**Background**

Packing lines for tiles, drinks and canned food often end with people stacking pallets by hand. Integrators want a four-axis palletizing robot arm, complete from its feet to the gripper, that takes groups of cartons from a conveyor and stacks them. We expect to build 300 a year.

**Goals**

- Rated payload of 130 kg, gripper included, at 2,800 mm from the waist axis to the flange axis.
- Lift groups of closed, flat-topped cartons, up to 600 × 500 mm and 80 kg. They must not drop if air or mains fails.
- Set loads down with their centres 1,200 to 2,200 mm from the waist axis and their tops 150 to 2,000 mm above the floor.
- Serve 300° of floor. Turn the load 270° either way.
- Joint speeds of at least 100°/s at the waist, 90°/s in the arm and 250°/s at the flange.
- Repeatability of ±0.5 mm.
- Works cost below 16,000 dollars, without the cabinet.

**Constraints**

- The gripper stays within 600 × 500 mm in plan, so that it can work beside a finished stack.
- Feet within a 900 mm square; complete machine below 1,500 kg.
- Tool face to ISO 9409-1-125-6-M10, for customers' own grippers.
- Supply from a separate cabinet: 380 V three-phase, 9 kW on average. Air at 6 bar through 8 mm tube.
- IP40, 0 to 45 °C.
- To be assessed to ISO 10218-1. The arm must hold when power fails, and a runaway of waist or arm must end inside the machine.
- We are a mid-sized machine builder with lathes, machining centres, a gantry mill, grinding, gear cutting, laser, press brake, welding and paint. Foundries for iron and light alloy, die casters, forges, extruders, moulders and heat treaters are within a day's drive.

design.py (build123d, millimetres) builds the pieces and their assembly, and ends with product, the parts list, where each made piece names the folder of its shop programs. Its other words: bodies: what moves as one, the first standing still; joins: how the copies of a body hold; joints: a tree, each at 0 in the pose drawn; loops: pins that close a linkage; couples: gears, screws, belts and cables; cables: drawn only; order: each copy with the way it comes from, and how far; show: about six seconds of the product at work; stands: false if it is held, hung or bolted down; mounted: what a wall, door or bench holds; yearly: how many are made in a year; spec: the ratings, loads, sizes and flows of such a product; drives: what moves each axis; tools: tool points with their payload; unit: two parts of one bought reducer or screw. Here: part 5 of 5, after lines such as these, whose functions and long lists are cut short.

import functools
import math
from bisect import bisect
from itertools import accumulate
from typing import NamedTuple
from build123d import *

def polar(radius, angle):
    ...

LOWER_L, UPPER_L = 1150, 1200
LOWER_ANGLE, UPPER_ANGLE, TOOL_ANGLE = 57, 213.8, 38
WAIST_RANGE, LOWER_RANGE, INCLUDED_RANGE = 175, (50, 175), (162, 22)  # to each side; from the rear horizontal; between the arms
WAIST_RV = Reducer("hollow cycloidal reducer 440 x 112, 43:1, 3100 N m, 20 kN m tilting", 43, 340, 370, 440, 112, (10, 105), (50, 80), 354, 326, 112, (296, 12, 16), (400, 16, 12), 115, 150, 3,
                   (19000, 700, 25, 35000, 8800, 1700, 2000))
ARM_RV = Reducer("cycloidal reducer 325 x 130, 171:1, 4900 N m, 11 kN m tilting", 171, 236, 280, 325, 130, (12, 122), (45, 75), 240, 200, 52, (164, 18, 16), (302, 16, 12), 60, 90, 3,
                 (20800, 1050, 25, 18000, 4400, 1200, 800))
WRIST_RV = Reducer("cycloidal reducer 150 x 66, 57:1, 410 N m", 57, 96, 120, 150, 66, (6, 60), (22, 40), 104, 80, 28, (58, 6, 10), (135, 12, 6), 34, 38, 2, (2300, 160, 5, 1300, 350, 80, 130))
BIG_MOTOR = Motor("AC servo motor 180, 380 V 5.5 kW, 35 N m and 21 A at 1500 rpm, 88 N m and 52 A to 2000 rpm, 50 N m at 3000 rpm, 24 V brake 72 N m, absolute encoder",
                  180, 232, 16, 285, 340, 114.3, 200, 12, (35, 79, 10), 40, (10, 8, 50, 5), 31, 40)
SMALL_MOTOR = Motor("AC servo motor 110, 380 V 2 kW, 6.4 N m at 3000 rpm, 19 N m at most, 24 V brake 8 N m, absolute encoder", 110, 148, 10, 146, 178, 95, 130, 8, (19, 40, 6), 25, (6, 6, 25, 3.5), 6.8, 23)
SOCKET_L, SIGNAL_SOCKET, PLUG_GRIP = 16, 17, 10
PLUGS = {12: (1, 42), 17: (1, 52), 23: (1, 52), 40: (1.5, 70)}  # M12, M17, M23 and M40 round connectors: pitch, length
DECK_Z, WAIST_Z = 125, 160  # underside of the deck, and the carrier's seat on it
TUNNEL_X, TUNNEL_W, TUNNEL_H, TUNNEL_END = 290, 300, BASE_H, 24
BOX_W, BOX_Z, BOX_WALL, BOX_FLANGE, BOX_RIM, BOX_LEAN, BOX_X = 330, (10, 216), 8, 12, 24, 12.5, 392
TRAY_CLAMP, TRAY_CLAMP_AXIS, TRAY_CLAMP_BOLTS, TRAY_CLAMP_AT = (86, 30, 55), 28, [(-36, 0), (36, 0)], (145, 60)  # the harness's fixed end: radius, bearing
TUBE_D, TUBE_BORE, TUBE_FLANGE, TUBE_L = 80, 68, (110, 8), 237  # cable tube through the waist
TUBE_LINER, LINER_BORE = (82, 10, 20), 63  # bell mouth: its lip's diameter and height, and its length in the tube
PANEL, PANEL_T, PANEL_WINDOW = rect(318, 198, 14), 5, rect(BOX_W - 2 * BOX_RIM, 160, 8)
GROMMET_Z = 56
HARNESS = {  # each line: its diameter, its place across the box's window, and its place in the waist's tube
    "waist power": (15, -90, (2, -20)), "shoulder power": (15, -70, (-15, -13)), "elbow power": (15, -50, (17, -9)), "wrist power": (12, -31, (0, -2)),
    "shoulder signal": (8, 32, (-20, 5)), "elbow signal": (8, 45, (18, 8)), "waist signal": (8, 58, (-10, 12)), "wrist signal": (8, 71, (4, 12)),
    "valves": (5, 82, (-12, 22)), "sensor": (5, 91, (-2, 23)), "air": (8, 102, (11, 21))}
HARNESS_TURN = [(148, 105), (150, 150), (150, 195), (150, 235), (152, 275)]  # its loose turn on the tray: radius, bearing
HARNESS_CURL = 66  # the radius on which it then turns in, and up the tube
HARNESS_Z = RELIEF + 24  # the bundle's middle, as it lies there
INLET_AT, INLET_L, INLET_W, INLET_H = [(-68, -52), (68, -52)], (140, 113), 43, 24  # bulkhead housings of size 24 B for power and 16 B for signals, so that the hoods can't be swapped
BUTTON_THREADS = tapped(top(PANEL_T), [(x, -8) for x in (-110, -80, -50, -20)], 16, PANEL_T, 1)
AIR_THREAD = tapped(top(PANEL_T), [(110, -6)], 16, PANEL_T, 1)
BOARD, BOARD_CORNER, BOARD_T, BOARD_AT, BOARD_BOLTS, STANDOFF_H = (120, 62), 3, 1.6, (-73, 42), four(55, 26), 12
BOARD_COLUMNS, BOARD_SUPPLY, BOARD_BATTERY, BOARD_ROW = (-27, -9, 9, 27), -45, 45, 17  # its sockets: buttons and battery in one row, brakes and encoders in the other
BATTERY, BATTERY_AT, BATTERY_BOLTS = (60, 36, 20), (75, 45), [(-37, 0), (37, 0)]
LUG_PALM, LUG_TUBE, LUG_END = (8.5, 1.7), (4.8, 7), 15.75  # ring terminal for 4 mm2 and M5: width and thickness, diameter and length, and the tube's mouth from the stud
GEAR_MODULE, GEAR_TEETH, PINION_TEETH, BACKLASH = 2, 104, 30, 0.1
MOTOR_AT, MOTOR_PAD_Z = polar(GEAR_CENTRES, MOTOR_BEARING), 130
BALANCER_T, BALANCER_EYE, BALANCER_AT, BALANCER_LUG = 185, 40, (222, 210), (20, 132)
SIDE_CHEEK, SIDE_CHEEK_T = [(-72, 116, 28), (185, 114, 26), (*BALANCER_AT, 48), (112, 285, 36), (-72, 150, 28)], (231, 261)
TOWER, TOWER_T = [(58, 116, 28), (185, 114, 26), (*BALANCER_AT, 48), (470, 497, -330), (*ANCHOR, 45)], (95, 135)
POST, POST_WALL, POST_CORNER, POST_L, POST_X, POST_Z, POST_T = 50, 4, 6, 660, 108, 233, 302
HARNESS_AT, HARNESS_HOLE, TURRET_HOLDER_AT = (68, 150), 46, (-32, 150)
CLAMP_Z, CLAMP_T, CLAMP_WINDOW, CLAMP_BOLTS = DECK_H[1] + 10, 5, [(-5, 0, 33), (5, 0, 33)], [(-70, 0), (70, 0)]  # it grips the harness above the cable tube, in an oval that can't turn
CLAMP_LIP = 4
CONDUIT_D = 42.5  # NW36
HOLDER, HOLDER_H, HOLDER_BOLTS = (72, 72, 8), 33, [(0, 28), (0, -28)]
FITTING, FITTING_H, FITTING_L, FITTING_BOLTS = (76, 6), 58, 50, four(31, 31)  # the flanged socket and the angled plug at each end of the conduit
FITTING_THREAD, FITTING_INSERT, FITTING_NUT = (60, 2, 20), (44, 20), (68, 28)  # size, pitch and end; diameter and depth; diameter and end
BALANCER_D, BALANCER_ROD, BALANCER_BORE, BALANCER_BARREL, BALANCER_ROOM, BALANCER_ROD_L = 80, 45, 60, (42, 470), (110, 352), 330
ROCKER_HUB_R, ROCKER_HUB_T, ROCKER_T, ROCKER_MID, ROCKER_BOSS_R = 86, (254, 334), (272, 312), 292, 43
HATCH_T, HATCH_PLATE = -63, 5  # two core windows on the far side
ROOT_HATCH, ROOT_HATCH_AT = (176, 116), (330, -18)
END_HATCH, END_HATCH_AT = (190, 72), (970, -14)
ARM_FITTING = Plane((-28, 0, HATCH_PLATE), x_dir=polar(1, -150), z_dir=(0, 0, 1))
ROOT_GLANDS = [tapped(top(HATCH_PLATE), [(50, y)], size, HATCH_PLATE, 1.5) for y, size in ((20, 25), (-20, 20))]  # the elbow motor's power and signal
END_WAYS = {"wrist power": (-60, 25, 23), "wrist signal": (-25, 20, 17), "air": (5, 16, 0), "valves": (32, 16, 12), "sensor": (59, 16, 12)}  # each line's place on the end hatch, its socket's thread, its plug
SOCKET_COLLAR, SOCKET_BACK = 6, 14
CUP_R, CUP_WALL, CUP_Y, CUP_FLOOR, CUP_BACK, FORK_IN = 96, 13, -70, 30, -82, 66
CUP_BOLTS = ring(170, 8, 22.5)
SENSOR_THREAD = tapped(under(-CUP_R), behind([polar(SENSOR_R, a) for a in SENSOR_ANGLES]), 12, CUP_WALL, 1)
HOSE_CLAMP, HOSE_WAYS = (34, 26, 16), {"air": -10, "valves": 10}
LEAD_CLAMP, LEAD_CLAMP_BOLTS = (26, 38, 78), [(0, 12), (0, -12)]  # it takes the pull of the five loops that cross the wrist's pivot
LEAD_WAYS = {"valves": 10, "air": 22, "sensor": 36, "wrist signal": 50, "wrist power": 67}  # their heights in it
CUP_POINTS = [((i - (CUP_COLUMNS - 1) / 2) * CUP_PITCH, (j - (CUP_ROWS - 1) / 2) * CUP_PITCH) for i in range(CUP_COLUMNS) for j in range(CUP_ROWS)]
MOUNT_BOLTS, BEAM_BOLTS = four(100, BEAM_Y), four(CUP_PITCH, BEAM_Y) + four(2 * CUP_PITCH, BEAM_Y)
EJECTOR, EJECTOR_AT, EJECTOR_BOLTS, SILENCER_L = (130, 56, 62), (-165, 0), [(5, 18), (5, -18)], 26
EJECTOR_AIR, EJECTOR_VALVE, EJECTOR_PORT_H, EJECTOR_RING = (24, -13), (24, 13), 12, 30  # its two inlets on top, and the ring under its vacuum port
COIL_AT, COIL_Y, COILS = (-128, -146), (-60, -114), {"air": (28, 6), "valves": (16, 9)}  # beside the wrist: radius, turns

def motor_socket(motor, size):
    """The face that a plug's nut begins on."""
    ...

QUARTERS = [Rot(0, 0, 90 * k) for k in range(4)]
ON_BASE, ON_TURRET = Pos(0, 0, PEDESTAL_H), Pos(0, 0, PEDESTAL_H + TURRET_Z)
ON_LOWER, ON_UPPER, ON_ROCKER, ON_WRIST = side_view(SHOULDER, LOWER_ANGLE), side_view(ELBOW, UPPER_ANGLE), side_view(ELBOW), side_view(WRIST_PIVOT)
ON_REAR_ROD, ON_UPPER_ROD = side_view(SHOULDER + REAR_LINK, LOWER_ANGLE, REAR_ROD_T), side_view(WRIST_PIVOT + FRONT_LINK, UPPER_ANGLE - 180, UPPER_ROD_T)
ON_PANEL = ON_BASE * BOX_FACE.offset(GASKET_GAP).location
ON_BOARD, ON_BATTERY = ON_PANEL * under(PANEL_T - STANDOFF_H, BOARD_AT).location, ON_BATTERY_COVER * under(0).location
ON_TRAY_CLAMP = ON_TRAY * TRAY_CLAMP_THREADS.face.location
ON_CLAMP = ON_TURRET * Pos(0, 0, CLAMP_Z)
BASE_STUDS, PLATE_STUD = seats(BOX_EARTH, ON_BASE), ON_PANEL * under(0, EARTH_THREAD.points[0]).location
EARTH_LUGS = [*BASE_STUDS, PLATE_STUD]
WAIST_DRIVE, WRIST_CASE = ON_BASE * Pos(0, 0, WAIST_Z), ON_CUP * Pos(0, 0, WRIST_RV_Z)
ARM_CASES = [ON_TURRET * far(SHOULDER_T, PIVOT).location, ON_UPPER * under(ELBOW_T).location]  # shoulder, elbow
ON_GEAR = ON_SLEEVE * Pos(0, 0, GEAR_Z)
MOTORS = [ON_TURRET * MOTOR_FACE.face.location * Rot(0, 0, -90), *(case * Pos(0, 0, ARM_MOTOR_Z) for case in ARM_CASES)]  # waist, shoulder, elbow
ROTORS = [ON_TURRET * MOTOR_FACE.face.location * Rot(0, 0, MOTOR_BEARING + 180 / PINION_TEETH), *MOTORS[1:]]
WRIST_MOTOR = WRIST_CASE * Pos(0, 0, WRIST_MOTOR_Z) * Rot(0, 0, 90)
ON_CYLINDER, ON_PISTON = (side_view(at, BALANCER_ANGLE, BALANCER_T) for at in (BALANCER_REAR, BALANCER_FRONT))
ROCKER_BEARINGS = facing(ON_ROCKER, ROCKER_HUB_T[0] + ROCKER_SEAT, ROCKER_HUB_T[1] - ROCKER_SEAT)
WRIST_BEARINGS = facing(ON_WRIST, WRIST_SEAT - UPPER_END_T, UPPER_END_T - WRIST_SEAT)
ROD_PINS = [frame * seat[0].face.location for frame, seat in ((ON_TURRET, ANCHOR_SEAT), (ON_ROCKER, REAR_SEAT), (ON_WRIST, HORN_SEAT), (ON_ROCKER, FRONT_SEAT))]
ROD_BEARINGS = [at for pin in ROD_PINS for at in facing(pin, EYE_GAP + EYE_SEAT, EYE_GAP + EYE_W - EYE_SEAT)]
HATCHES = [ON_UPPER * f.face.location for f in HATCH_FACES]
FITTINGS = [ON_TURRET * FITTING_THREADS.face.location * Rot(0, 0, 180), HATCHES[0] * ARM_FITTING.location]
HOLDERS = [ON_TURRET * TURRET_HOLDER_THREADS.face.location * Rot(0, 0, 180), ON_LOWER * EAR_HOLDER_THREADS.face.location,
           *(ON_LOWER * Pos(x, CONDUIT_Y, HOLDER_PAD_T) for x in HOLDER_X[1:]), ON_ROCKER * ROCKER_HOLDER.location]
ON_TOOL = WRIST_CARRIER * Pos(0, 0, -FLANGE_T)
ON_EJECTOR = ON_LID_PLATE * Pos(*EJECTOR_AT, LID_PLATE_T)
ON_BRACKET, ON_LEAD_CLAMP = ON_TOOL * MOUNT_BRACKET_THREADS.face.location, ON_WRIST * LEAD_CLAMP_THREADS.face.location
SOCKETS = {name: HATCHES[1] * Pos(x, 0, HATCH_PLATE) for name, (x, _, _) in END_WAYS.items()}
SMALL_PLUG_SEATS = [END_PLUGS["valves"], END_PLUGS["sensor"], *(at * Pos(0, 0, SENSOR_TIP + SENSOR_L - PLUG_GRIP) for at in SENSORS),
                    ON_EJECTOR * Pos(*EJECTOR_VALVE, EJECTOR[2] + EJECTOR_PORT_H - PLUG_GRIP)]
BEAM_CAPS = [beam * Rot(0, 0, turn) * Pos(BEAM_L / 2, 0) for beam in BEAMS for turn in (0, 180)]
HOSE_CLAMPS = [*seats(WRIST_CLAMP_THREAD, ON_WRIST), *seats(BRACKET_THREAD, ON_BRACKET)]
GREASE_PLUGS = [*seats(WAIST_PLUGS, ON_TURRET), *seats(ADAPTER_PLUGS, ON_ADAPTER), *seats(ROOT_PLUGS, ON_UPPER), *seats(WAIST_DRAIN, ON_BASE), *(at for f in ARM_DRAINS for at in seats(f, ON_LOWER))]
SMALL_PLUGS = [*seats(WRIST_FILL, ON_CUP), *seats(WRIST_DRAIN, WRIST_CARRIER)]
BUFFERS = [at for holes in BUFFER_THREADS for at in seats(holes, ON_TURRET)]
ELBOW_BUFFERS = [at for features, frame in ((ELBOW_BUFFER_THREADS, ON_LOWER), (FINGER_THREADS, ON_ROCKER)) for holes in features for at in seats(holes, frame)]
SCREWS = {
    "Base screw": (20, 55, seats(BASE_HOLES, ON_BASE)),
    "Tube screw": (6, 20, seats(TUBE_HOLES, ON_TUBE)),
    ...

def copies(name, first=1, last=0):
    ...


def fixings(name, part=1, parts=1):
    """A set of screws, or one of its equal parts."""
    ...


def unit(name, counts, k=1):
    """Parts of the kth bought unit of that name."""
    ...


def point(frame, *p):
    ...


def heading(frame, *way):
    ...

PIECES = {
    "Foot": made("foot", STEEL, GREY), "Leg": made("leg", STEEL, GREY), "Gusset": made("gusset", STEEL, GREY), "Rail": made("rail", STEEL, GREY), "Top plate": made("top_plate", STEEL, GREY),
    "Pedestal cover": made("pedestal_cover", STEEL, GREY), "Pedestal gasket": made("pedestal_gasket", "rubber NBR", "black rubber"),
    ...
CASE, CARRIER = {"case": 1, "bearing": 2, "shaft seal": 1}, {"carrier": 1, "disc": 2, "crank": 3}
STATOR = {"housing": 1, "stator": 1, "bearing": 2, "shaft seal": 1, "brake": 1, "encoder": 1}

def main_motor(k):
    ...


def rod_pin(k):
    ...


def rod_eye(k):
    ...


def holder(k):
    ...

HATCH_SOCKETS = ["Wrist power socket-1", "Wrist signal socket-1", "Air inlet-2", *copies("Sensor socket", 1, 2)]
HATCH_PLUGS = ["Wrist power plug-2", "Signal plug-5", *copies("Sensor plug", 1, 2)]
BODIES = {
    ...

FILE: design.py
    "turret": ["Turret-1", *unit("Waist reducer", CASE), "Waist case O-ring-1", *fixings("Waist case screw"), "Tube seal-1", "Gear bearing outer ring-1", *main_motor(1), *main_motor(2), *unit("Arm reducer", CASE), "Arm case O-ring-1",
               *fixings("Shoulder case screw"), "Motor adapter-1", *copies("Bonded seal", 1, 8), *fixings("Motor adapter screw"), *copies("Grease plug", 1, 4), "Buffer-1", "Front buffer-1", "Post-1", "Post plug-1", *fixings("Post screw"),
               "Balancer pin-1", "Rear pin cap-1", "Keeper screw-1", *fixings("Pin cap screw", 1, 2), *rod_pin(1), "Conduit socket-1", "Conduit fitting-1", *fixings("Turret fitting screw"), *holder(1),
               "Harness plate-1", "Harness grommet-1", *copies("Harness spacer", 1, 2), *fixings("Harness plate screw")],
    "waist input": ["Waist reducer input-1", "Centre gear-1", *fixings("Centre gear screw"), "Gear bearing inner ring-1"],
    "waist rotor": ["Main motor rotor-1", "Main key-1", "Waist pinion-1", "Shaft washer-1", "Countersunk screw-1"],
    "shoulder rotor": ["Main motor rotor-2", "Main key-2", "Arm reducer input-1", "Arm input screw-1"],
    "lower arm": ["Lower arm-1", *unit("Arm reducer", CARRIER, 1), *unit("Arm reducer", CARRIER, 2), *copies("Arm face O-ring", 1, 2), *fixings("Shoulder carrier screw"), *fixings("Elbow carrier screw"),
                  *copies("Dowel", 2, 3), *copies("Spring pin", 1, 2), *copies("Grease plug", 8, 9), "Hub cover-1", "Countersunk screw-2", "Balancer ear-1", *fixings("Ear screw"), "Balancer pin-2", "Front pin cap-1", "Keeper screw-2", *fixings("Pin cap screw", 2, 2),
                  "Head lid-1", *fixings("Head lid screw"), "Rocker shaft-1", *fixings("Rocker shaft screw"), *copies("Rocker bearing cone", 1, 2), "Rocker spacer-1", "End washer-1", *fixings("End washer screw", 1, 2),
                  *holder(2), *holder(3), *holder(4), *copies("Elbow buffer", 1, 2)],
    "balancer cylinder": ["Balancer cylinder-1"],
    "balancer rod": ["Balancer rod-1"],
    "rocker": ["Rocker-1", *copies("Rocker bearing cup", 1, 2), "Rocker seal-1", "Rocker cap-1", *fixings("Rocker cap screw"), *rod_pin(2), *rod_pin(4), *holder(5), *copies("Elbow buffer", 3, 4)],
    "rear rod": ["Rear rod-1", *rod_eye(1), *rod_eye(2)],
    "upper rod": ["Upper rod-1", *rod_eye(3), *rod_eye(4)],
    "upper arm": ["Upper arm-1", *copies("Vent screen", 1, 4), *unit("Arm reducer", CASE, 2), "Arm case O-ring-2", *fixings("Elbow case screw"), *main_motor(3), *copies("Grease plug", 5, 6), "Root hatch-1", "End hatch-1", *fixings("Hatch screw"),
                  "Root gland-1", "Signal gland-1", "Conduit socket-2", "Conduit fitting-2", *fixings("Arm fitting screw"), *copies("Wrist bearing cup", 1, 2), *copies("Wrist seal", 1, 2),
                  *copies("Spring pin", 3, 4), *HATCH_SOCKETS, *HATCH_PLUGS],
    "elbow rotor": ["Main motor rotor-3", "Main key-3", "Arm reducer input-2", "Arm input screw-2"],
    "wrist": ["Wrist housing-1", "Wrist shaft-1", *fixings("Wrist shaft screw"), "Wrist sleeve-1", *copies("Wrist bearing cone", 1, 2), "Wrist spacer-1", "End washer-2", *fixings("End washer screw", 2, 2), *rod_pin(3),
              "Wrist adapter-1", *fixings("Wrist adapter screw"), *unit("Wrist motor", STATOR), "Wrist flange O-ring-1", *fixings("Wrist motor screw"), "Wrist power plug-1", "Signal plug-4",
              *unit("Wrist reducer", CASE), "Wrist case O-ring-1", *fixings("Wrist case screw"), "Wrist grease plug-1", *copies("Wrist adapter washer", 1, len(CUP_BOLTS)),
              *copies("Linkage sensor", 1, 2), *copies("Sensor plug", 3, 4), "Hose clamp-1", "Hose clamp screw-1", "Lead clamp-1", *fixings("Lead clamp screw")],
    "flange rotor": ["Wrist motor rotor-1", "Wrist key-1", "Wrist reducer input-1", "Wrist input screw-1"],
    "tool": ["Tool flange-1", *unit("Wrist reducer", CARRIER), "Wrist face O-ring-1", *fixings("Tool flange screw"), "Wrist grease plug-2", *copies("Dowel", 4, 5), "Gripper mount-1", *fixings("Mount screw"), *copies("Gripper beam", 1, 2),
             *fixings("Beam screw"), "Manifold lid-1", "Manifold gasket-1", "Manifold-1", *fixings("Manifold screw"), *fixings("Manifold lid screw"), "Ejector-1", "Silencer-1", "Ejector O-ring-1",
             *fixings("Ejector screw"), *copies("Cup holder", 1, len(CUP_POINTS)), *copies("Suction cup", 1, len(CUP_POINTS)), "Hose bracket-1", *fixings("Bracket screw"), "Hose clamp-2", "Hose clamp screw-2",
             "Sensor plug-5", *copies("Beam cap", 1, 4)],
}

WELDS = [*([f"Leg-{k}", other] for k in range(1, 5) for other in (f"Foot-{k}", "Top plate-1", *copies("Gusset", 4 * k - 3, 4 * k))),
         *([gusset, f"Foot-{k}"] for k in range(1, 5) for gusset in copies("Gusset", 4 * k - 3, 4 * k)),
         *([rail, f"Leg-{leg}"] for k in range(1, 5) for rail in copies("Rail", 2 * k - 1, 2 * k) for leg in (k, k % 4 + 1)),
         *([f"Rail-{2 * k}", "Top plate-1"] for k in range(1, 5))]
PRESSED = [["Tube seal-1", "Turret-1"], ["Post plug-1", "Post-1"], ["Cable grommet-1", "Connector box-1"], ["Rocker seal-1", "Rocker-1"], ["Dowel-1", "Waist reducer carrier-1"], ["Dowel-4", "Tool flange-1"],
           ["Stop pin-1", "Base-1"], ["Harness grommet-1", "Harness plate-1"], ["Dowel-5", "Wrist reducer carrier-1"], ["Tube liner-1", "Cable tube-1"], ["Gear bearing inner ring-1", "Centre gear-1"],
           *([copy, "Top plate-1"] for copy in [*copies("Big dowel", 1, 2), *copies("Hole plug", 1, 8), *copies("Base strip", 1, 4)]), *([f"Beam cap-{k}", f"Gripper beam-{(k + 1) // 2}"] for k in range(1, 5)),
           *([f"Spring pin-{k}", seat] for k, seat in enumerate(["Lower arm-1"] * 2 + ["Upper arm-1"] * 2, 1)),
           *([copy, "Connector plate-1"] for copy in copies("Standoff", 1, 4)), *([f"Dowel-{k + 1}", f"Arm reducer carrier-{k}"] for k in (1, 2)),
           *([copy, "Rocker shaft-1"] for copy in copies("Rocker bearing cone", 1, 2)), *([copy, "Upper arm-1"] for copy in [*copies("Wrist seal", 1, 2), *copies("Vent screen", 1, 4)]),
           *([copy, link] for link, k in (("Rear rod-1", 1), ("Upper rod-1", 3)) for copy in copies("Rod seal", k, k + 1))]

UP, DOWN, NEAR, FAR, REAR = [0, 0, 1], [0, 0, -1], [0, -1, 0], [0, 1, 0], [1, 0, 0]


def hinge(name, on, frame, moves="", **more):
    return {"name": name, "type": "hinge", "on": on, "moves": moves or name, "at": point(frame, 0, 0, 0), "axis": heading(frame, 0, 0, 1), **more}


def loop(first, second, frame):
    return {"between": [first, second], "at": point(frame, 0, 0, 0), "axis": NEAR}


def put(way, travel, *names):
    return {"put": list(names), "from": way, "travel": travel}


def group(name, first, *onward):
    return {"group": name, "steps": [{"put": first}, *onward]}


def outward(frame, sign=1):
    return heading(frame, 0, 0, sign)


def screwed(name, part=1, parts=1):
    """The step that drives a set of screws."""
    _, length, places = SCREWS[name]
    return put(outward(places[(part - 1) * len(places) // parts]), length + 2, *fixings(name, part, parts))


def motor_group(name, size, motor, frame, k, *gearing):
    """A motor with its flange ring, key and gear."""
    return group(name, [*unit(f"{size} motor", STATOR, k), f"{size} motor rotor-{k}"], put(outward(frame, -1), motor.shaft[1] + 5, f"{size} flange O-ring-{k}"),
                 put(heading(frame, 1, 0, 0), 20, f"{size} key-{k}"), *gearing)


def reducer_group(name, size, frame, k, dowel, *more):
    return group(name, [*unit(f"{size} reducer", CASE, k), *unit(f"{size} reducer", CARRIER, k), *more], put(outward(frame, -1), 20, dowel),
                 put(outward(frame, -1), 10, f"{size} face O-ring-{k}"), put(outward(frame), 60, f"{size} case O-ring-{k}"))


def bearing_steps(name, frames, pair=1):
    """One bearing, the spacer, and the other bearing."""
    first, second = (put(outward(at), 45, f"{name} bearing cup-{k}", f"{name} bearing cone-{k}") for k, at in enumerate(frames, 2 * pair - 1))
    return [first, put(outward(frames[1]), 100, f"{name} spacer-{pair}"), second]


def eye_steps(k):
    inward = outward(ROD_PINS[k - 1], -1)
    return [*bearing_steps("Rod", ROD_BEARINGS[2 * k - 2:2 * k], k), put(inward, 15, f"Rod seal-{k}"), put(inward, 15, f"Rod collar-{k}")]


def pin_steps(k):
    way = outward(ROD_PINS[k - 1])
    return [put(way, 85, f"Rod pin-{k}"), screwed("Rod pin screw", k, 4), put(way, 10, f"Rod cap-{k}"), screwed("Rod cap screw", k, 4)]


def plug_step(k, frame, power=""):
    return put(heading(frame, 1, 0, 0), 40, power or f"Power plug-{k}", f"Signal plug-{k}")


ORDER = [
    {"put": copies("Foot", 1, 4)}, put(UP, 20, *copies("Leg", 1, 4)), put(UP, 560, *(f"Rail-{k}" for k in (1, 3, 5, 7))),
    put(UP, 110, *(f"Rail-{k}" for k in (2, 4, 6, 8))), *(put(heading(turn, 1, 0, 0), 45, *(f"Gusset-{k + 4 * leg}" for leg in range(4))) for k, turn in enumerate(QUARTERS, 1)), put(UP, 20, "Top plate-1"),
    put(UP, 25, *copies("Big dowel", 1, 2)), put(UP, 10, *copies("Hole plug", 1, 8), *copies("Base strip", 1, 4)), put(UP, 30, "Base-1"), screwed("Base screw"), put(UP, 20, "Zero block-1"), screwed("Zero block screw"), put(UP, 70, "Stop pin-1"),
    reducer_group("waist reducer", "Waist", WAIST_DRIVE, 1, "Dowel-1", "Waist reducer input-1", "Waist reducer input bearing-1"),
    group("turret casting", ["Turret-1"], put(DOWN, 30, "Tube seal-1")),
    group("turret", ["@waist reducer"], put(UP, 15, "Centre gear-1"), screwed("Centre gear screw"), put(UP, 15, "Gear bearing inner ring-1", "Gear bearing outer ring-1"),
          put(UP, 110, "@turret casting"), screwed("Waist case screw")),
    put(UP, 80, "@turret"), screwed("Waist carrier screw"), group("cable tube", ["Cable tube-1"], put(UP, TUBE_L, "Tube O-ring-1")), put(DOWN, 255, "@cable tube"), screwed("Tube screw"), put(DOWN, 15, "Grease plug-7"),
    put(DOWN, 25, "Tube liner-1"),
    group("harness clamp", ["Harness plate-1"], put(DOWN, 15, "Harness grommet-1")), put(UP, 10, *copies("Harness spacer", 1, 2)), put(UP, 15, "@harness clamp"), screwed("Harness plate screw"),
    motor_group("waist motor", "Main", BIG_MOTOR, ROTORS[0], 1, put(DOWN, 80, "Waist pinion-1"), put(DOWN, 10, "Shaft washer-1"), put(DOWN, 32, "Countersunk screw-1")),
    put(UP, 100, "@waist motor"), screwed("Main motor screw", 1, 3), put(UP, 15, *copies("Grease plug", 1, 2)), plug_step(1, MOTORS[0]),
    reducer_group("shoulder reducer", "Arm", ARM_CASES[0], 1, "Dowel-2"), put(FAR, 100, "@shoulder reducer"), screwed("Shoulder case screw"), put(FAR, 30, "Motor adapter-1"), put(FAR, 10, *copies("Bonded seal", 1, 8)), screwed("Motor adapter screw"),
    put(FAR, 15, *copies("Grease plug", 3, 4)), motor_group("shoulder motor", "Main", BIG_MOTOR, ROTORS[1], 2, put(NEAR, 80, "Arm reducer input-1"), screwed("Arm input screw", 1, 2)),
    put(FAR, 110, "@shoulder motor"), screwed("Main motor screw", 2, 3), plug_step(2, MOTORS[1]), *(put(outward(at), 25, name) for name, at in zip(("Buffer-1", "Front buffer-1"), BUFFERS)),
    group("lower arm", ["Lower arm-1"], *(put(outward(ELBOW_BUFFERS[k - 1]), 25, f"Elbow buffer-{k}") for k in (1, 2)),
          *(put(outward(GREASE_PLUGS[k - 1]), 15, f"Grease plug-{k}") for k in (8, 9))),
    put(NEAR, 70, "@lower arm"), screwed("Shoulder carrier screw"), put(NEAR, 10, "Hub cover-1"), put(NEAR, 32, "Countersunk screw-2"),
    put(NEAR, 160, "Balancer cylinder-1", "Balancer rod-1") | {"turn": {"at": point(ON_PISTON, 0, 0, 0), "axis": NEAR, "angle": 14}}, put(NEAR, 20, "Balancer ear-1"),
    put(NEAR, 140, *copies("Balancer pin", 1, 2)), put(NEAR, 55, *copies("Spring pin", 1, 2)), screwed("Ear screw"), put(NEAR, 10, "Rear pin cap-1", "Front pin cap-1"), screwed("Keeper screw"), screwed("Pin cap screw"),
    reducer_group("elbow reducer", "Arm", ARM_CASES[1], 2, "Dowel-3"),
    motor_group("elbow motor", "Main", BIG_MOTOR, ROTORS[2], 3, put(NEAR, 80, "Arm reducer input-2"), screwed("Arm input screw", 2, 2)),
    group("upper arm", ["Upper arm-1"], put(NEAR, 10, *copies("Vent screen", 1, 2)), put(FAR, 10, *copies("Vent screen", 3, 4)), put(NEAR, 120, "@elbow reducer"), put(NEAR, 55, *copies("Spring pin", 3, 4)), screwed("Elbow case screw"), put(FAR, 15, *copies("Grease plug", 5, 6)), put(FAR, 110, "@elbow motor"), screwed("Main motor screw", 3, 3),
          *bearing_steps("Wrist", WRIST_BEARINGS), put(FAR, 15, "Wrist seal-1"), put(NEAR, 15, "Wrist seal-2")),
    put(FAR, 60, "@upper arm"), screwed("Elbow carrier screw"),
    group("head lid", ["Head lid-1"], put(NEAR, 25, "Rocker shaft-1"), screwed("Rocker shaft screw")), put(NEAR, 30, "@head lid"), screwed("Head lid screw"),
    group("rocker", ["Rocker-1"], *bearing_steps("Rocker", ROCKER_BEARINGS), put(FAR, 15, "Rocker seal-1"), *(put(outward(ELBOW_BUFFERS[k - 1]), 25, f"Elbow buffer-{k}") for k in (3, 4))),
    put(NEAR, 80, "@rocker"), put(NEAR, 20, "End washer-1"), screwed("End washer screw", 1, 2), put(NEAR, 15, "Rocker cap-1"), screwed("Rocker cap screw"),
    motor_group("wrist motor", "Wrist", SMALL_MOTOR, WRIST_MOTOR, 1, put(DOWN, 45, "Wrist reducer input-1"), screwed("Wrist input screw")),
    reducer_group("wrist reducer", "Wrist", WRIST_CASE, 1, "Dowel-5"),
    group("tool flange", ["Tool flange-1"], put(DOWN, 40, "Dowel-4")),
    group("wrist drive", ["Wrist adapter-1"], put(DOWN, 35, "@wrist reducer"), screwed("Wrist case screw"), put(UP, 60, "@wrist motor"), screwed("Wrist motor screw"),
          put(DOWN, 20, "@tool flange"), screwed("Tool flange screw"),
          *(put(outward(at), 20, f"Wrist grease plug-{k}") for k, at in enumerate(SMALL_PLUGS, 1))),
    put([-1, 0, 0], 150, "Wrist housing-1"), put(FAR, 55, "Wrist sleeve-1"), put(NEAR, 210, "Wrist shaft-1"), screwed("Wrist shaft screw"), put(FAR, 10, "End washer-2"), screwed("End washer screw", 2, 2),
    put(DOWN, 200, "@wrist drive"), put(DOWN, 10, *copies("Wrist adapter washer", 1, len(CUP_BOLTS))), screwed("Wrist adapter screw"),
    put(FAR, 40, *copies("Linkage sensor", 1, 2), "Hose clamp-1", "Lead clamp-1"), screwed("Hose clamp screw", 1, 2), screwed("Lead clamp screw"),
    group("rear rod", ["Rear rod-1"], *eye_steps(1), *eye_steps(2)), put(heading(ON_REAR_ROD, 0, -1, 0), 120, "@rear rod"), *pin_steps(1), *pin_steps(2),
    group("upper rod", ["Upper rod-1"], *eye_steps(3), *eye_steps(4)), put(heading(ON_UPPER_ROD, 0, 1, 0), 120, "@upper rod"), *pin_steps(3), *pin_steps(4),
    put(NEAR, 10, "Post-1"), put(NEAR, POST + 25, *fixings("Post screw")), put(UP, 20, "Post plug-1"),
    put(FAR, 10, "Root hatch-1", "End hatch-1"), screwed("Hatch screw"), put(FAR, 25, "Root gland-1", "Signal gland-1", *HATCH_SOCKETS, "Conduit socket-2"), screwed("Arm fitting screw"),
    plug_step(3, MOTORS[2]), plug_step(4, WRIST_MOTOR, "Wrist power plug-1"), put(FAR, 15, *HATCH_PLUGS, *copies("Sensor plug", 3, 4), "Conduit fitting-2"),
    put(NEAR, 25, "Conduit socket-1", *copies("Conduit holder", 1, len(HOLDERS))), screwed("Turret fitting screw"), screwed("Holder screw"), put(NEAR, 20, "Conduit fitting-1"),
    group("cable tray", ["Cable tray-1"], put(UP, 10, "Tray clamp-1"), screwed("Tray clamp screw")), put(DOWN, 90, "@cable tray"), screwed("Tray screw"),
    group("pedestal cover", ["Pedestal cover-1"], put(UP, 10, "Pedestal gasket-1")), put(DOWN, 10, "@pedestal cover"), screwed("Pedestal cover screw"),
    group("connector box", ["Connector box-1"], put([-1, 0, 0], 15, "Cable grommet-1")), put(REAR, 110, "@connector box"), screwed("Box screw"),
    *(put(REAR, 10, *copies(name, 1, 2)) for name in ("Earth lug", "Earth washer", "Spring washer")), screwed("Base earth screw"), put(outward(ON_PANEL), 10, "Panel gasket-1"),
    group("connector plate", ["Connector plate-1"], put(outward(ON_PANEL), 40, *copies("Standoff", 1, 4), "Power connector-1", "Bulkhead connector-1", *copies("Brake button", 1, 4), "Air inlet-1"), screwed("Inlet screw"),
          put(outward(ON_BOARD), 10, "Brake board-1"), screwed("Board screw"),
          screwed("Plate earth screw"), *(put(outward(PLATE_STUD), 15, name) for name in ("Earth lug-3", "Earth washer-3", "Earth nut-1"))),
    put(outward(ON_PANEL), 50, "@connector plate"), screwed("Connector plate screw"),
    group("battery", ["Battery cover-1"], put(outward(ON_BATTERY), 10, "Encoder battery-1"), screwed("Battery screw")), put(outward(ON_PANEL), 10, "Battery gasket-1"),
    put(outward(ON_PANEL), 30, "@battery"), screwed("Battery cover screw"),
    put(DOWN, 20, "Gripper mount-1"), screwed("Mount screw"),
    put(outward(ON_BRACKET), 10, "Hose bracket-1"), screwed("Bracket screw"), put(outward(ON_BRACKET), 10, "Hose clamp-2"), screwed("Hose clamp screw", 2, 2),
    group("gripper", ["Manifold-1"], put(UP, 10, "Manifold gasket-1"), put(UP, 10, "Manifold lid-1"), screwed("Manifold lid screw"), put(UP, 10, "Ejector O-ring-1"), put(UP, 10, "Ejector-1"),
          put(UP, 70, *fixings("Ejector screw")), put(heading(ON_EJECTOR, -1, 0, 0), 15, "Silencer-1"), put(UP, 15, "Sensor plug-5"), put(UP, 10, *copies("Gripper beam", 1, 2)), screwed("Manifold screw"),
          *(put(heading(at, 1, 0, 0), 15, f"Beam cap-{k}") for k, at in enumerate(BEAM_CAPS, 1)),
          put(DOWN, 15, *copies("Cup holder", 1, len(CUP_POINTS)), *copies("Suction cup", 1, len(CUP_POINTS)))),
    put(DOWN, 30, "@gripper"), *({"put": [f"Beam screw-{k}"], "path": [[0, 0, 45], heading(ON_TOOL, *p, 0)]} for k, p in enumerate(MOUNT_BOLTS, 1)),
]


def way(body, frame, *points):
    """A cable's points on one body: each is x, y, z and then its direction, in that frame."""
    return [[body, point(frame, *p[:3]), heading(frame, *Vector(p[3:]).normalized())] for p in points]


def into_plug(body, frame, motor, size):
    return way(body, frame * motor_socket(motor, size).location, (0, 0, PLUGS[size][1], 0, 0, -1))


def through_waist(name):
    """From behind the connector plate, through the box's grommet to the clamp on the tray, round on the tray, and up the cable tube to the turret's clamp."""
    _, y, (u, v) = HARNESS[name]
    start = (*AIR_THREAD.points[0], PANEL_T - 18) if name == "air" else (y, INLET_Y, INLET_Z)
    grommet = [(x, y, GROMMET_Z, -1, 0, 0) for x in (TUNNEL_X + BOX_FLANGE, TUNNEL_X - 10)]
    clamp = [(v, side * TRAY_CLAMP[1] / 2, TRAY_CLAMP_AXIS + u, 0, 1, 0) for side in (-1, 1)]
    turn = [*((*polar(radius + v, bearing), HARNESS_Z + u, *polar(1, bearing + 92), 0) for radius, bearing in HARNESS_TURN),
            *((HARNESS_CURL + x, y - HARNESS_CURL, HARNESS_Z + u, -y, x, 0) for x, y in (polar(HARNESS_CURL + v, a) for a in (-45, 0, 45, 90))),
            (u, v, DECK_Z - TUBE_FLANGE[1] - TUBE_LINER[1], 0, 0, 1)]
    return [*way("base", ON_PANEL, (*start, 0, 0, -1)), *way("base", ON_BASE, *grommet), *way("base", ON_TRAY_CLAMP, *clamp), *way("base", ON_BASE, *turn),
            *way("turret", ON_CLAMP, *((u, v, z, 0, 0, 1) for z in (-CLAMP_LIP, CLAMP_T + CLAMP_LIP)))]


def to_turret_socket(name):
    """Through the waist, and over to the back of the socket in the turret's near cheek."""
    (u, v), high = IN_CONDUIT[name]
    x, z, tube = HARNESS_AT[0] + u, HARNESS_AT[1] + v, HARNESS[name][2]
    apex = ((x + tube[0]) / 2, tube[1] / 2 - 30, high, 1, -1, 0)
    across = [*((t, z) for t in TOWER_T), (BALANCER_T, z - HARNESS_SAG), (SIDE_CHEEK_T[1] - FITTING_INSERT[1], z)]
    return [*through_waist(name), *way("turret", ON_TURRET, apex, *((x, -t, level, 0, -1, 0) for t, level in across))]


def in_conduit(name):
    """From plug to plug."""
    (u, v), across, inside = IN_CONDUIT[name][0], Vector(UP), []
    for body, at, along in CONDUIT:
        across = (across - Vector(along) * across.dot(Vector(along))).normalized()
        inside.append([body, point(Pos(at), *(across * v + across.cross(Vector(along)) * u)), along])
    return inside


def from_arm_socket(name):
    u, v = IN_CONDUIT[name][0]
    return way("upper arm", HATCHES[0], (ARM_FITTING.origin.X + u, v, HATCH_PLATE - FITTING_INSERT[1], 0, 0, -1))


def through_gland(hatch, at):
    return way("upper arm", hatch, (*at, -14, 0, 0, 1), (*at, 32, 0, 0, 1))


def along_upper_arm(name, y, t):
    """Inside the beam, from the conduit's socket to the back of its own on the end hatch."""
    x, _, plug = END_WAYS[name]
    beam = [(390, ROOT_HATCH_AT[1] - IN_CONDUIT[name][0][1], t + 10, 1, 0, 0), (END_HATCH_AT[0] + x - 55, END_HATCH_AT[1] + y, t, 1, 0, 0)]
    return [*from_arm_socket(name), *way("upper arm", ON_UPPER, *beam), *way("upper arm", SOCKETS[name], (0, 0, -SOCKET_BACK if plug else -18, 0, 0, 1))]


def over_pivot(name, x, t):
    """From the end hatch in a loop that stands out to the far side, and on through the wrist's clamp. Each loop is a fifth longer than the highest stack asks."""
    plug = END_WAYS[name][2]
    return [*way("upper arm", SOCKETS[name], (0, 0, SOCKET_COLLAR + PLUGS[plug][1] if plug else 16, 0, 0, 1)), *way("upper arm", ON_UPPER, (x, END_HATCH_AT[1], t, 1, -0.35, 0)),
            *way("wrist", ON_LEAD_CLAMP, *((side * LEAD_CLAMP[0] / 2, 0, LEAD_WAYS[name], -1, 0, 0) for side in (1, -1)))]


def into_small_plug(body, k):
    return way(body, SMALL_PLUG_SEATS[k], (0, 0, PLUGS[SENSOR_THREAD.tap][1], 0, 0, -1))


def in_clamp(body, k, name):
    return way(body, HOSE_CLAMPS[k], *((HOSE_WAYS[name], side * HOSE_CLAMP[1] / 2, HOSE_CLAMP[2] / 2, 0, 1, 0) for side in (-1, 1)))


def to_ejector(name, port, high):
    """From the wrist's clamp to the gripper's by a coil of 900 mm or more, which pays out the 530 that a whole turn of the flange winds on the wrist's smooth land."""
    (radius, turns), (first, last), u = COILS[name], COIL_Y, HOSE_WAYS[name]
    fall = (last - first) / (2 * math.pi * turns)
    helix = [(COIL_AT[0] - x, first + (last - first) * k / (4 * turns), COIL_AT[1] - t, -t, fall, x) for k in range(4 * turns + 1) for t, x in [polar(radius, 90 * k)]]
    return [*way("wrist", ON_WRIST, (-172 + u / 2, 36, -CUP_R - LEAD_WAYS[name], 0.1, -1, 0)), *in_clamp("wrist", 0, name), *way("wrist", ON_WRIST, *helix), *way("tool", HOSE_CLAMPS[1], (u, -42, 30, 0, 0, -1)), *in_clamp("tool", 1, name),
            *way("tool", ON_TOOL, (0, 132 + u / 2, -12, -1, 0, 0), (-115, 128 + u / 2, -4, -1, -0.2, 0.1), (EJECTOR_AT[0] + port[0] + min(u, 0) * 2, port[1] + 45, high, 0, -1, 0))]


def lead(name, *runs):
    return cable(HARNESS[name][0], AIR if name == "air" else POWER if name.endswith("power") else SIGNAL, *runs)


def cable(d, finish, *runs):
    return {"d": d, "finish": finish, "through": [p for run in runs for p in run]}


def to_board(d, finish, start, x, y, deep, sag=0):
    """A wire that arches from behind the connector plate to a socket on the board; it sags under the stop pin's notch."""
    run = Vector(BOARD_AT[0] + x, BOARD_AT[1] - y) - start[:2]
    return cable(d, finish, way("base", ON_PANEL, (*start, 0, 0, -1), (start[0] + run.X / 2, start[1] + run.Y / 2 - sag, -deep, run.X, run.Y, 0)), way("base", ON_BOARD, (x, y, 6, 0, 0, -1)))


def at_lug(k, sense):
    return way("base", EARTH_LUGS[k], (LUG_END, 0, LUG_TUBE[0] / 2, sense, 0, 0))


def in_holder(body, k):
    return way(body, HOLDERS[k], *((x, 0, HOLDER_H, 1, 0, 0) for x in (-HOLDER[0] / 2, HOLDER[0] / 2)))


POWER, SIGNAL, AIR, EARTH = "black rubber", "#303438 rubber", "#5078b0 plastic", "#9ab020 rubber"
POLES = ((-4, "red rubber"), (4, POWER))
POWER_X, SIGNAL_X, INLET_Y, INLET_Z = INLET_AT[0][0], INLET_AT[1][0], INLET_AT[0][1], PANEL_T - 20
SENSOR_FORK = (-125, 5, -186, 1, -0.5, -0.4)  # where the moulded lead forks to the two sensors

IN_CONDUIT = {"elbow power": ((0, 9), 188), "wrist power": ((-9, -5), 180), "elbow signal": ((12, 0), 206), "wrist signal": ((3, -4), 200), "air": ((8, -11), 214),
              "valves": ((-1, -14), 196), "sensor": ((-12, 6), 208)}  # each line's place in the conduit, and the height to which it arches on the turret
HARNESS_SAG = 6  # between tower and cheek the lines dip under the balancer
CONDUIT = [*way("turret", FITTINGS[0], (FITTING_L - 20, 0, FITTING_H, 1, 0, 0)), *in_holder("turret", 0), *way("turret", ON_TURRET, (-215, -312, 128, -1, 0, 0)),
           *way("lower arm", ON_LOWER, (-65, 28, 300, 1, 0.55, 0)), *in_holder("lower arm", 1), *in_holder("lower arm", 2), *in_holder("lower arm", 3),
           *way("lower arm", ON_LOWER, (1000, 10, 370, 0, -0.2, 1), (1065, 45, 482, 0.8, 0.55, 0.2)),  # 570 mm bow out between two clamps; the arm leaning right forward asks 510
           *way("rocker", ON_ROCKER, (-105, 63, 420, -0.3, 0.3, -0.9)),
           *in_holder("rocker", 4), *way("rocker", ON_ROCKER, (-256, 270, 318, 0.2, 0.7, -0.65), (-215, 312, 150, 0.3, 0, -1)),
           *way("rocker", ON_ROCKER, (-170, 290, -80, 0.4, -0.25, -1)),  # past the linkage's stop, and on round the elbow motor in a loose turn, which gives and takes the elbow's slack
           *way("upper arm", ON_UPPER, *((*polar(155, a), t, *polar(1, a - 90), rise) for a, t, rise in ((190, -215, 0), (125, -185, 0.25), (65, -140, 0.15)))),
           *way("upper arm", FITTINGS[1], (FITTING_L, 0, FITTING_H, -1, 0, 0), (FITTING_L - 20, 0, FITTING_H, -1, 0, 0))]

# Supply, from the controller's cabinet (left out) to the two bulkhead connectors; its two-channel stop circuit brakes with the drives, and takes their torque away once the brakes hold:
#   380 V three-phase, four servo drives -> power connector (70 A) -> 4 x 4 mm2 and an M40 plug to each main motor (21 A, and 52 A for 3 s at most), 4 x 1.5 mm2 to the wrist motor (5 A, 15 A peak).
#   Earth -> power connector -> a core in each motor's cable, and a 4 mm2 wire to a terminal that bonds base and box; another from a second such terminal to the connector plate's stud.
#   24 V 4 A brake supply and four brake relay contacts -> signal connector -> brake board (fuse, diodes, 33 V clamps, four release buttons) -> one pair in each motor's power cable (1 A each, wrist 0.5 A).
#   5 V 0.8 A from the drives -> signal connector -> one signal cable to each absolute encoder; the 3.6 V battery backs them up through the board's diode, and a 0.47 F capacitor for half an hour while it is changed.
#   24 V 0.1 A -> signal connector -> sensor lead -> two linkage sensors, whose four outputs go to the stop circuit and the safe speed monitor.
#   24 V 0.3 A valve outputs and the vacuum switch's input -> signal connector -> valve lead -> ejector. Air at 6 bar -> air inlet -> 8 mm tube -> ejector.
#   Vacuum: 30 cups of 150 N -> their check valves -> the manifold's channels -> non-return valve, which keeps the vacuum if air or current fails -> ejector -> silencer.
#   With friction 0.5 their 4500 N hold the 94 kg that the gripper leaves of the payload up to 19 m/s2 sideways, with a margin of 2 up to 7. The waist's brake gives 15.3 at full reach, and then asks 120 N of the outer cups.
#   The other brakes can give more, so the cabinet buffers its 24 V: when the mains fail the drives stop the arm on its path with their own energy, and the brakes close once it stands.
# The harness is four sets, each made up and tested on the bench and renewed by itself: from the box to the turret's motors and socket; the conduit with seven lines and a plug at each end;
# the lines in the upper arm; and the plugged leads of wrist and gripper. The first and third are threaded crimp contacts first, which are no thicker than their lines and click into their connectors.
# Between the clamps on tray and turret 1.2 m lie loose, so the waist twists them by 150 degrees a metre, of the 180 that such cables bear. The wires in the box are drawn without their service loops
CABLES = [
    lead("waist power", through_waist("waist power"), way("turret", ON_TURRET, (6, -40, 250, 0.1, -0.5, 1), (MOTOR_AT[0], -79, 345, 0, 0, 1)), into_plug("turret", MOTORS[0], BIG_MOTOR, BIG_MOTOR.power)),
    lead("waist signal", through_waist("waist signal"), way("turret", ON_TURRET, (10, 4, 250, 0.5, -0.3, 1), (56, -44, 350, 0.1, -0.3, 1), (42, -62, 420, -0.3, 0, 1)), into_plug("turret", MOTORS[0], BIG_MOTOR, SIGNAL_SOCKET)),
    lead("shoulder power", through_waist("shoulder power"), way("turret", ON_TURRET, (-48, 4, 186, -1, 0.8, 0.2), (-83, 66, 186, 0, 1, 0), (-83, 230, 196, 0.1, 1, 0.1), (-62, 380, 268, 0, 0.5, 1)),
         into_plug("turret", MOTORS[1], BIG_MOTOR, BIG_MOTOR.power)),
    lead("shoulder signal", through_waist("shoulder signal"), way("turret", ON_TURRET, (-48, 18, 168, -1, 0.6, 0.1), (-83, 66, 166, 0, 1, 0), (-83, 230, 174, 0.1, 1, 0.1), (-70, 455, 272, 0, 0.5, 1)),
         into_plug("turret", MOTORS[1], BIG_MOTOR, SIGNAL_SOCKET)),
    *(lead(name, to_turret_socket(name)) for name in IN_CONDUIT),
    cable(CONDUIT_D, "#e4e4e8 plastic", CONDUIT), *(lead(name, in_conduit(name)) for name in IN_CONDUIT),
    lead("elbow power", from_arm_socket("elbow power"), way("upper arm", HATCHES[0], (11, 15, -56, 1, 0.1, 0)), through_gland(HATCHES[0], ROOT_GLANDS[0].points[0]), way("upper arm", ON_UPPER, (325, -20, -255, -0.7, 0.1, -0.7)),
         into_plug("upper arm", MOTORS[2], BIG_MOTOR, BIG_MOTOR.power)),
    lead("elbow signal", from_arm_socket("elbow signal"), way("upper arm", HATCHES[0], (17, -12, -44, 1, -0.2, 0)), through_gland(HATCHES[0], ROOT_GLANDS[1].points[0]), way("upper arm", ON_UPPER, (330, 4, -300, -0.6, 0, -0.8)),
         into_plug("upper arm", MOTORS[2], BIG_MOTOR, SIGNAL_SOCKET)),
    *(lead(name, along_upper_arm(name, y, t)) for name, y, t in (("wrist power", 0, -4), ("wrist signal", 0, 8), ("air", 11, -8), ("valves", -10, -12), ("sensor", -10, -4))),
    lead("wrist power", over_pivot("wrist power", 1060, -300), into_plug("wrist", WRIST_MOTOR, SMALL_MOTOR, SMALL_MOTOR.power)),
    lead("wrist signal", over_pivot("wrist signal", 1075, -285), into_plug("wrist", WRIST_MOTOR, SMALL_MOTOR, SIGNAL_SOCKET)),
    lead("air", over_pivot("air", 1095, -240), to_ejector("air", EJECTOR_AIR, 2), way("tool", ON_EJECTOR, (*EJECTOR_AIR, EJECTOR[2] + EJECTOR_PORT_H, 0, 0, -1))),
    lead("valves", over_pivot("valves", 1110, -228), to_ejector("valves", EJECTOR_VALVE, 18), into_small_plug("tool", 4)),
    lead("sensor", over_pivot("sensor", 1125, -258), way("wrist", ON_WRIST, (-163, 44, -146, 0, -1, -0.5), SENSOR_FORK), into_small_plug("wrist", 2)),
    lead("sensor", way("wrist", ON_WRIST, SENSOR_FORK), into_small_plug("wrist", 3)),
    *(to_board(2.5, colour, (SIGNAL_X - 34, INLET_Y + u, INLET_Z), BOARD_SUPPLY + 1.5 * u, BOARD_ROW, 66) for u, colour in POLES),  # 24 V
    *(to_board(2, SIGNAL, (SIGNAL_X - 28 + 4 * k, INLET_Y + 12, INLET_Z), x + 4, BOARD_ROW, 56) for k, x in enumerate(BOARD_COLUMNS)),  # brake outputs
    *(to_board(2, colour, (x + u, y, PANEL_T - 33), column - 2 + u / 2, BOARD_ROW, 42) for (x, y), column in zip(BUTTON_THREADS.points, BOARD_COLUMNS) for u, colour in POLES),  # release buttons
    *(to_board(2, colour, (POWER_X - 24 + 8 * k + u / 2, INLET_Y + 12, INLET_Z), x + u / 2, -BOARD_ROW, 54 - 5 * k) for k, x in enumerate(BOARD_COLUMNS) for u, colour in POLES),  # brakes
    *(to_board(1.5, colour, (BATTERY_AT[0] - 22, BATTERY_AT[1] + u, PANEL_T - BATTERY[2]), BOARD_BATTERY + u / 3, BOARD_ROW, 30, 22) for u, colour in POLES),  # battery
    *(to_board(1.5, colour, (SIGNAL_X + u, INLET_Y + 12, INLET_Z), BOARD_BATTERY + u / 3, -BOARD_ROW, 26, 12) for u, colour in POLES),  # encoder back-up
    cable(4, EARTH, way("base", ON_PANEL, (POWER_X - 34, INLET_Y - 8, INLET_Z, 0, 0, -1)), way("base", EARTH_LUGS[0], (LUG_END + 22, -4, 26, 0, 0.2, -1)), at_lug(0, -1)),
    cable(4, EARTH, at_lug(1, 1), way("base", EARTH_LUGS[1], (LUG_END + 34, -28, 44, 0, -0.3, 1)), at_lug(2, -1)),
]

product = {
    "name": "ER130-4-2800 four-axis palletizing robot",
    "yearly": 300,
    "pieces": PIECES,
    "bodies": BODIES,
    "joins": [*([*pair, "weld"] for pair in WELDS), *([*pair, "press"] for pair in PRESSED)],
    "joints": [
        hinge("waist", "base", WAIST_DRIVE, "turret", range=[-WAIST_RANGE, WAIST_RANGE]),
        hinge("shoulder", "turret", ON_LOWER, "lower arm", range=[end - LOWER_ANGLE for end in LOWER_RANGE], after={"elbow": -45}),
        hinge("elbow", "lower arm", ON_UPPER, "upper arm", range=[round(LOWER_ANGLE - UPPER_ANGLE + 180 - included, 1) for included in INCLUDED_RANGE], after={"shoulder": 82}),
        hinge("flange", "wrist", WRIST_CASE, "tool", range=[-360, 360]),
        hinge("rocker", "lower arm", ON_ROCKER * Pos(0, 0, ROCKER_MID + 2)), hinge("rear rod", "turret", ON_REAR_ROD), hinge("wrist", "upper arm", ON_WRIST),
        hinge("upper rod", "rocker", ON_UPPER_ROD * Pos(UPPER_L, 0)), hinge("balancer cylinder", "turret", ON_CYLINDER),
        {"name": "balancer rod", "type": "slide", "on": "balancer cylinder", "moves": "balancer rod", "at": point(ON_CYLINDER, BALANCER_BARREL[1], 0, 0), "axis": heading(ON_CYLINDER, 1, 0, 0), "range": [-130, 15]},
        hinge("waist input", "turret", ON_GEAR), hinge("waist rotor", "turret", ROTORS[0]), hinge("shoulder rotor", "turret", ROTORS[1]), hinge("elbow rotor", "upper arm", ROTORS[2]), hinge("flange rotor", "wrist", WRIST_MOTOR),
    ],
    "loops": [loop("rear rod", "rocker", ON_REAR_ROD * Pos(LOWER_L, 0)), loop("upper rod", "wrist", ON_UPPER_ROD), loop("balancer rod", "lower arm", ON_PISTON)],
    "couples": [
        {"follows": "waist input", "drive": "waist", "ratio": -WAIST_RV.ratio, "between": ["Waist reducer input-1", "Waist reducer crank-1"], "unit": True},
        {"follows": "waist rotor", "drive": "waist input", "ratio": -GEAR_TEETH / PINION_TEETH, "between": ["Waist pinion-1", "Centre gear-1"]},
        {"follows": "shoulder rotor", "drive": "shoulder", "ratio": -ARM_RV.ratio, "between": ["Arm reducer input-1", "Arm reducer crank-1"], "unit": True},
        {"follows": "elbow rotor", "drive": "elbow", "ratio": ARM_RV.ratio, "between": ["Arm reducer input-2", "Arm reducer crank-4"], "unit": True},
        {"follows": "flange rotor", "drive": "flange", "ratio": WRIST_RV.ratio, "between": ["Wrist reducer input-1", "Wrist reducer crank-1"], "unit": True},
    ],
    # Motor x ratio x 0.8, or the reducer's rating if that is less; the peak holds to two thirds of full speed, and falls to 57% of it there (15.7 kW from 34 kVA, against 305 V of back-EMF).
    # At full reach weight and payload ask 6500 N m of the shoulder; the balancer gives 2300 (18 kN on 128 mm), the drive 4200, and what is left lifts 1600 kg m2 and the rotor's 260 to full speed in 0.5 s.
    # The brake holds 12300 N m there. The balancer and the waist's peak tilt the shoulder's bearing with 4.2 + 6.7 kN m, and the arm the waist's with 16 at most.
    "drives": [
        {"joint": "waist", "by": ["Main motor stator-1", "Main motor rotor-1"], "rated": 3100, "peak": 7750, "speed": 120, "brake": True},
        {"joint": "shoulder", "by": ["Main motor stator-2", "Main motor rotor-2"], "rated": 4780, "peak": 12000, "speed": 105, "brake": True},
        {"joint": "elbow", "by": ["Main motor stator-3", "Main motor rotor-3"], "rated": 4780, "peak": 12000, "speed": 105, "brake": True},
        {"joint": "flange", "by": ["Wrist motor stator-1", "Wrist motor rotor-1"], "rated": 290, "peak": 860, "speed": 300, "brake": True},
    ],
    "tools": [{"on": "Tool flange-1", "at": point(ON_TOOL, 0, 0, 0), "payload_kg": 130}],
    "cables": CABLES,
    "order": ORDER,
    "show": [
        {"move": {"shoulder": 70, "elbow": -22, "flange": -TOOL_ANGLE}, "seconds": 1.3},
        {"move": {"shoulder": 88, "elbow": -22}, "seconds": 0.6},
        {"move": {"shoulder": 50, "elbow": -50}, "seconds": 0.9},
        {"move": {"waist": 110, "flange": 142}, "seconds": 1.3},
        {"move": {"shoulder": 102, "elbow": -78}, "seconds": 1},
        {"move": {"waist": 0, "shoulder": 0, "elbow": 0, "flange": 0}, "seconds": 1.6},
    ],
    "stands": False,
    "mounted": copies("Foot", 1, 4),  # by four M20 anchors each, which belong to the floor
    "spec": {
        "grams": 1280000,
        "volts": 380, "watts": 9000, "ip": 40,
        "mates": [["Tool flange-1", "PCD 125"]],
    },
}
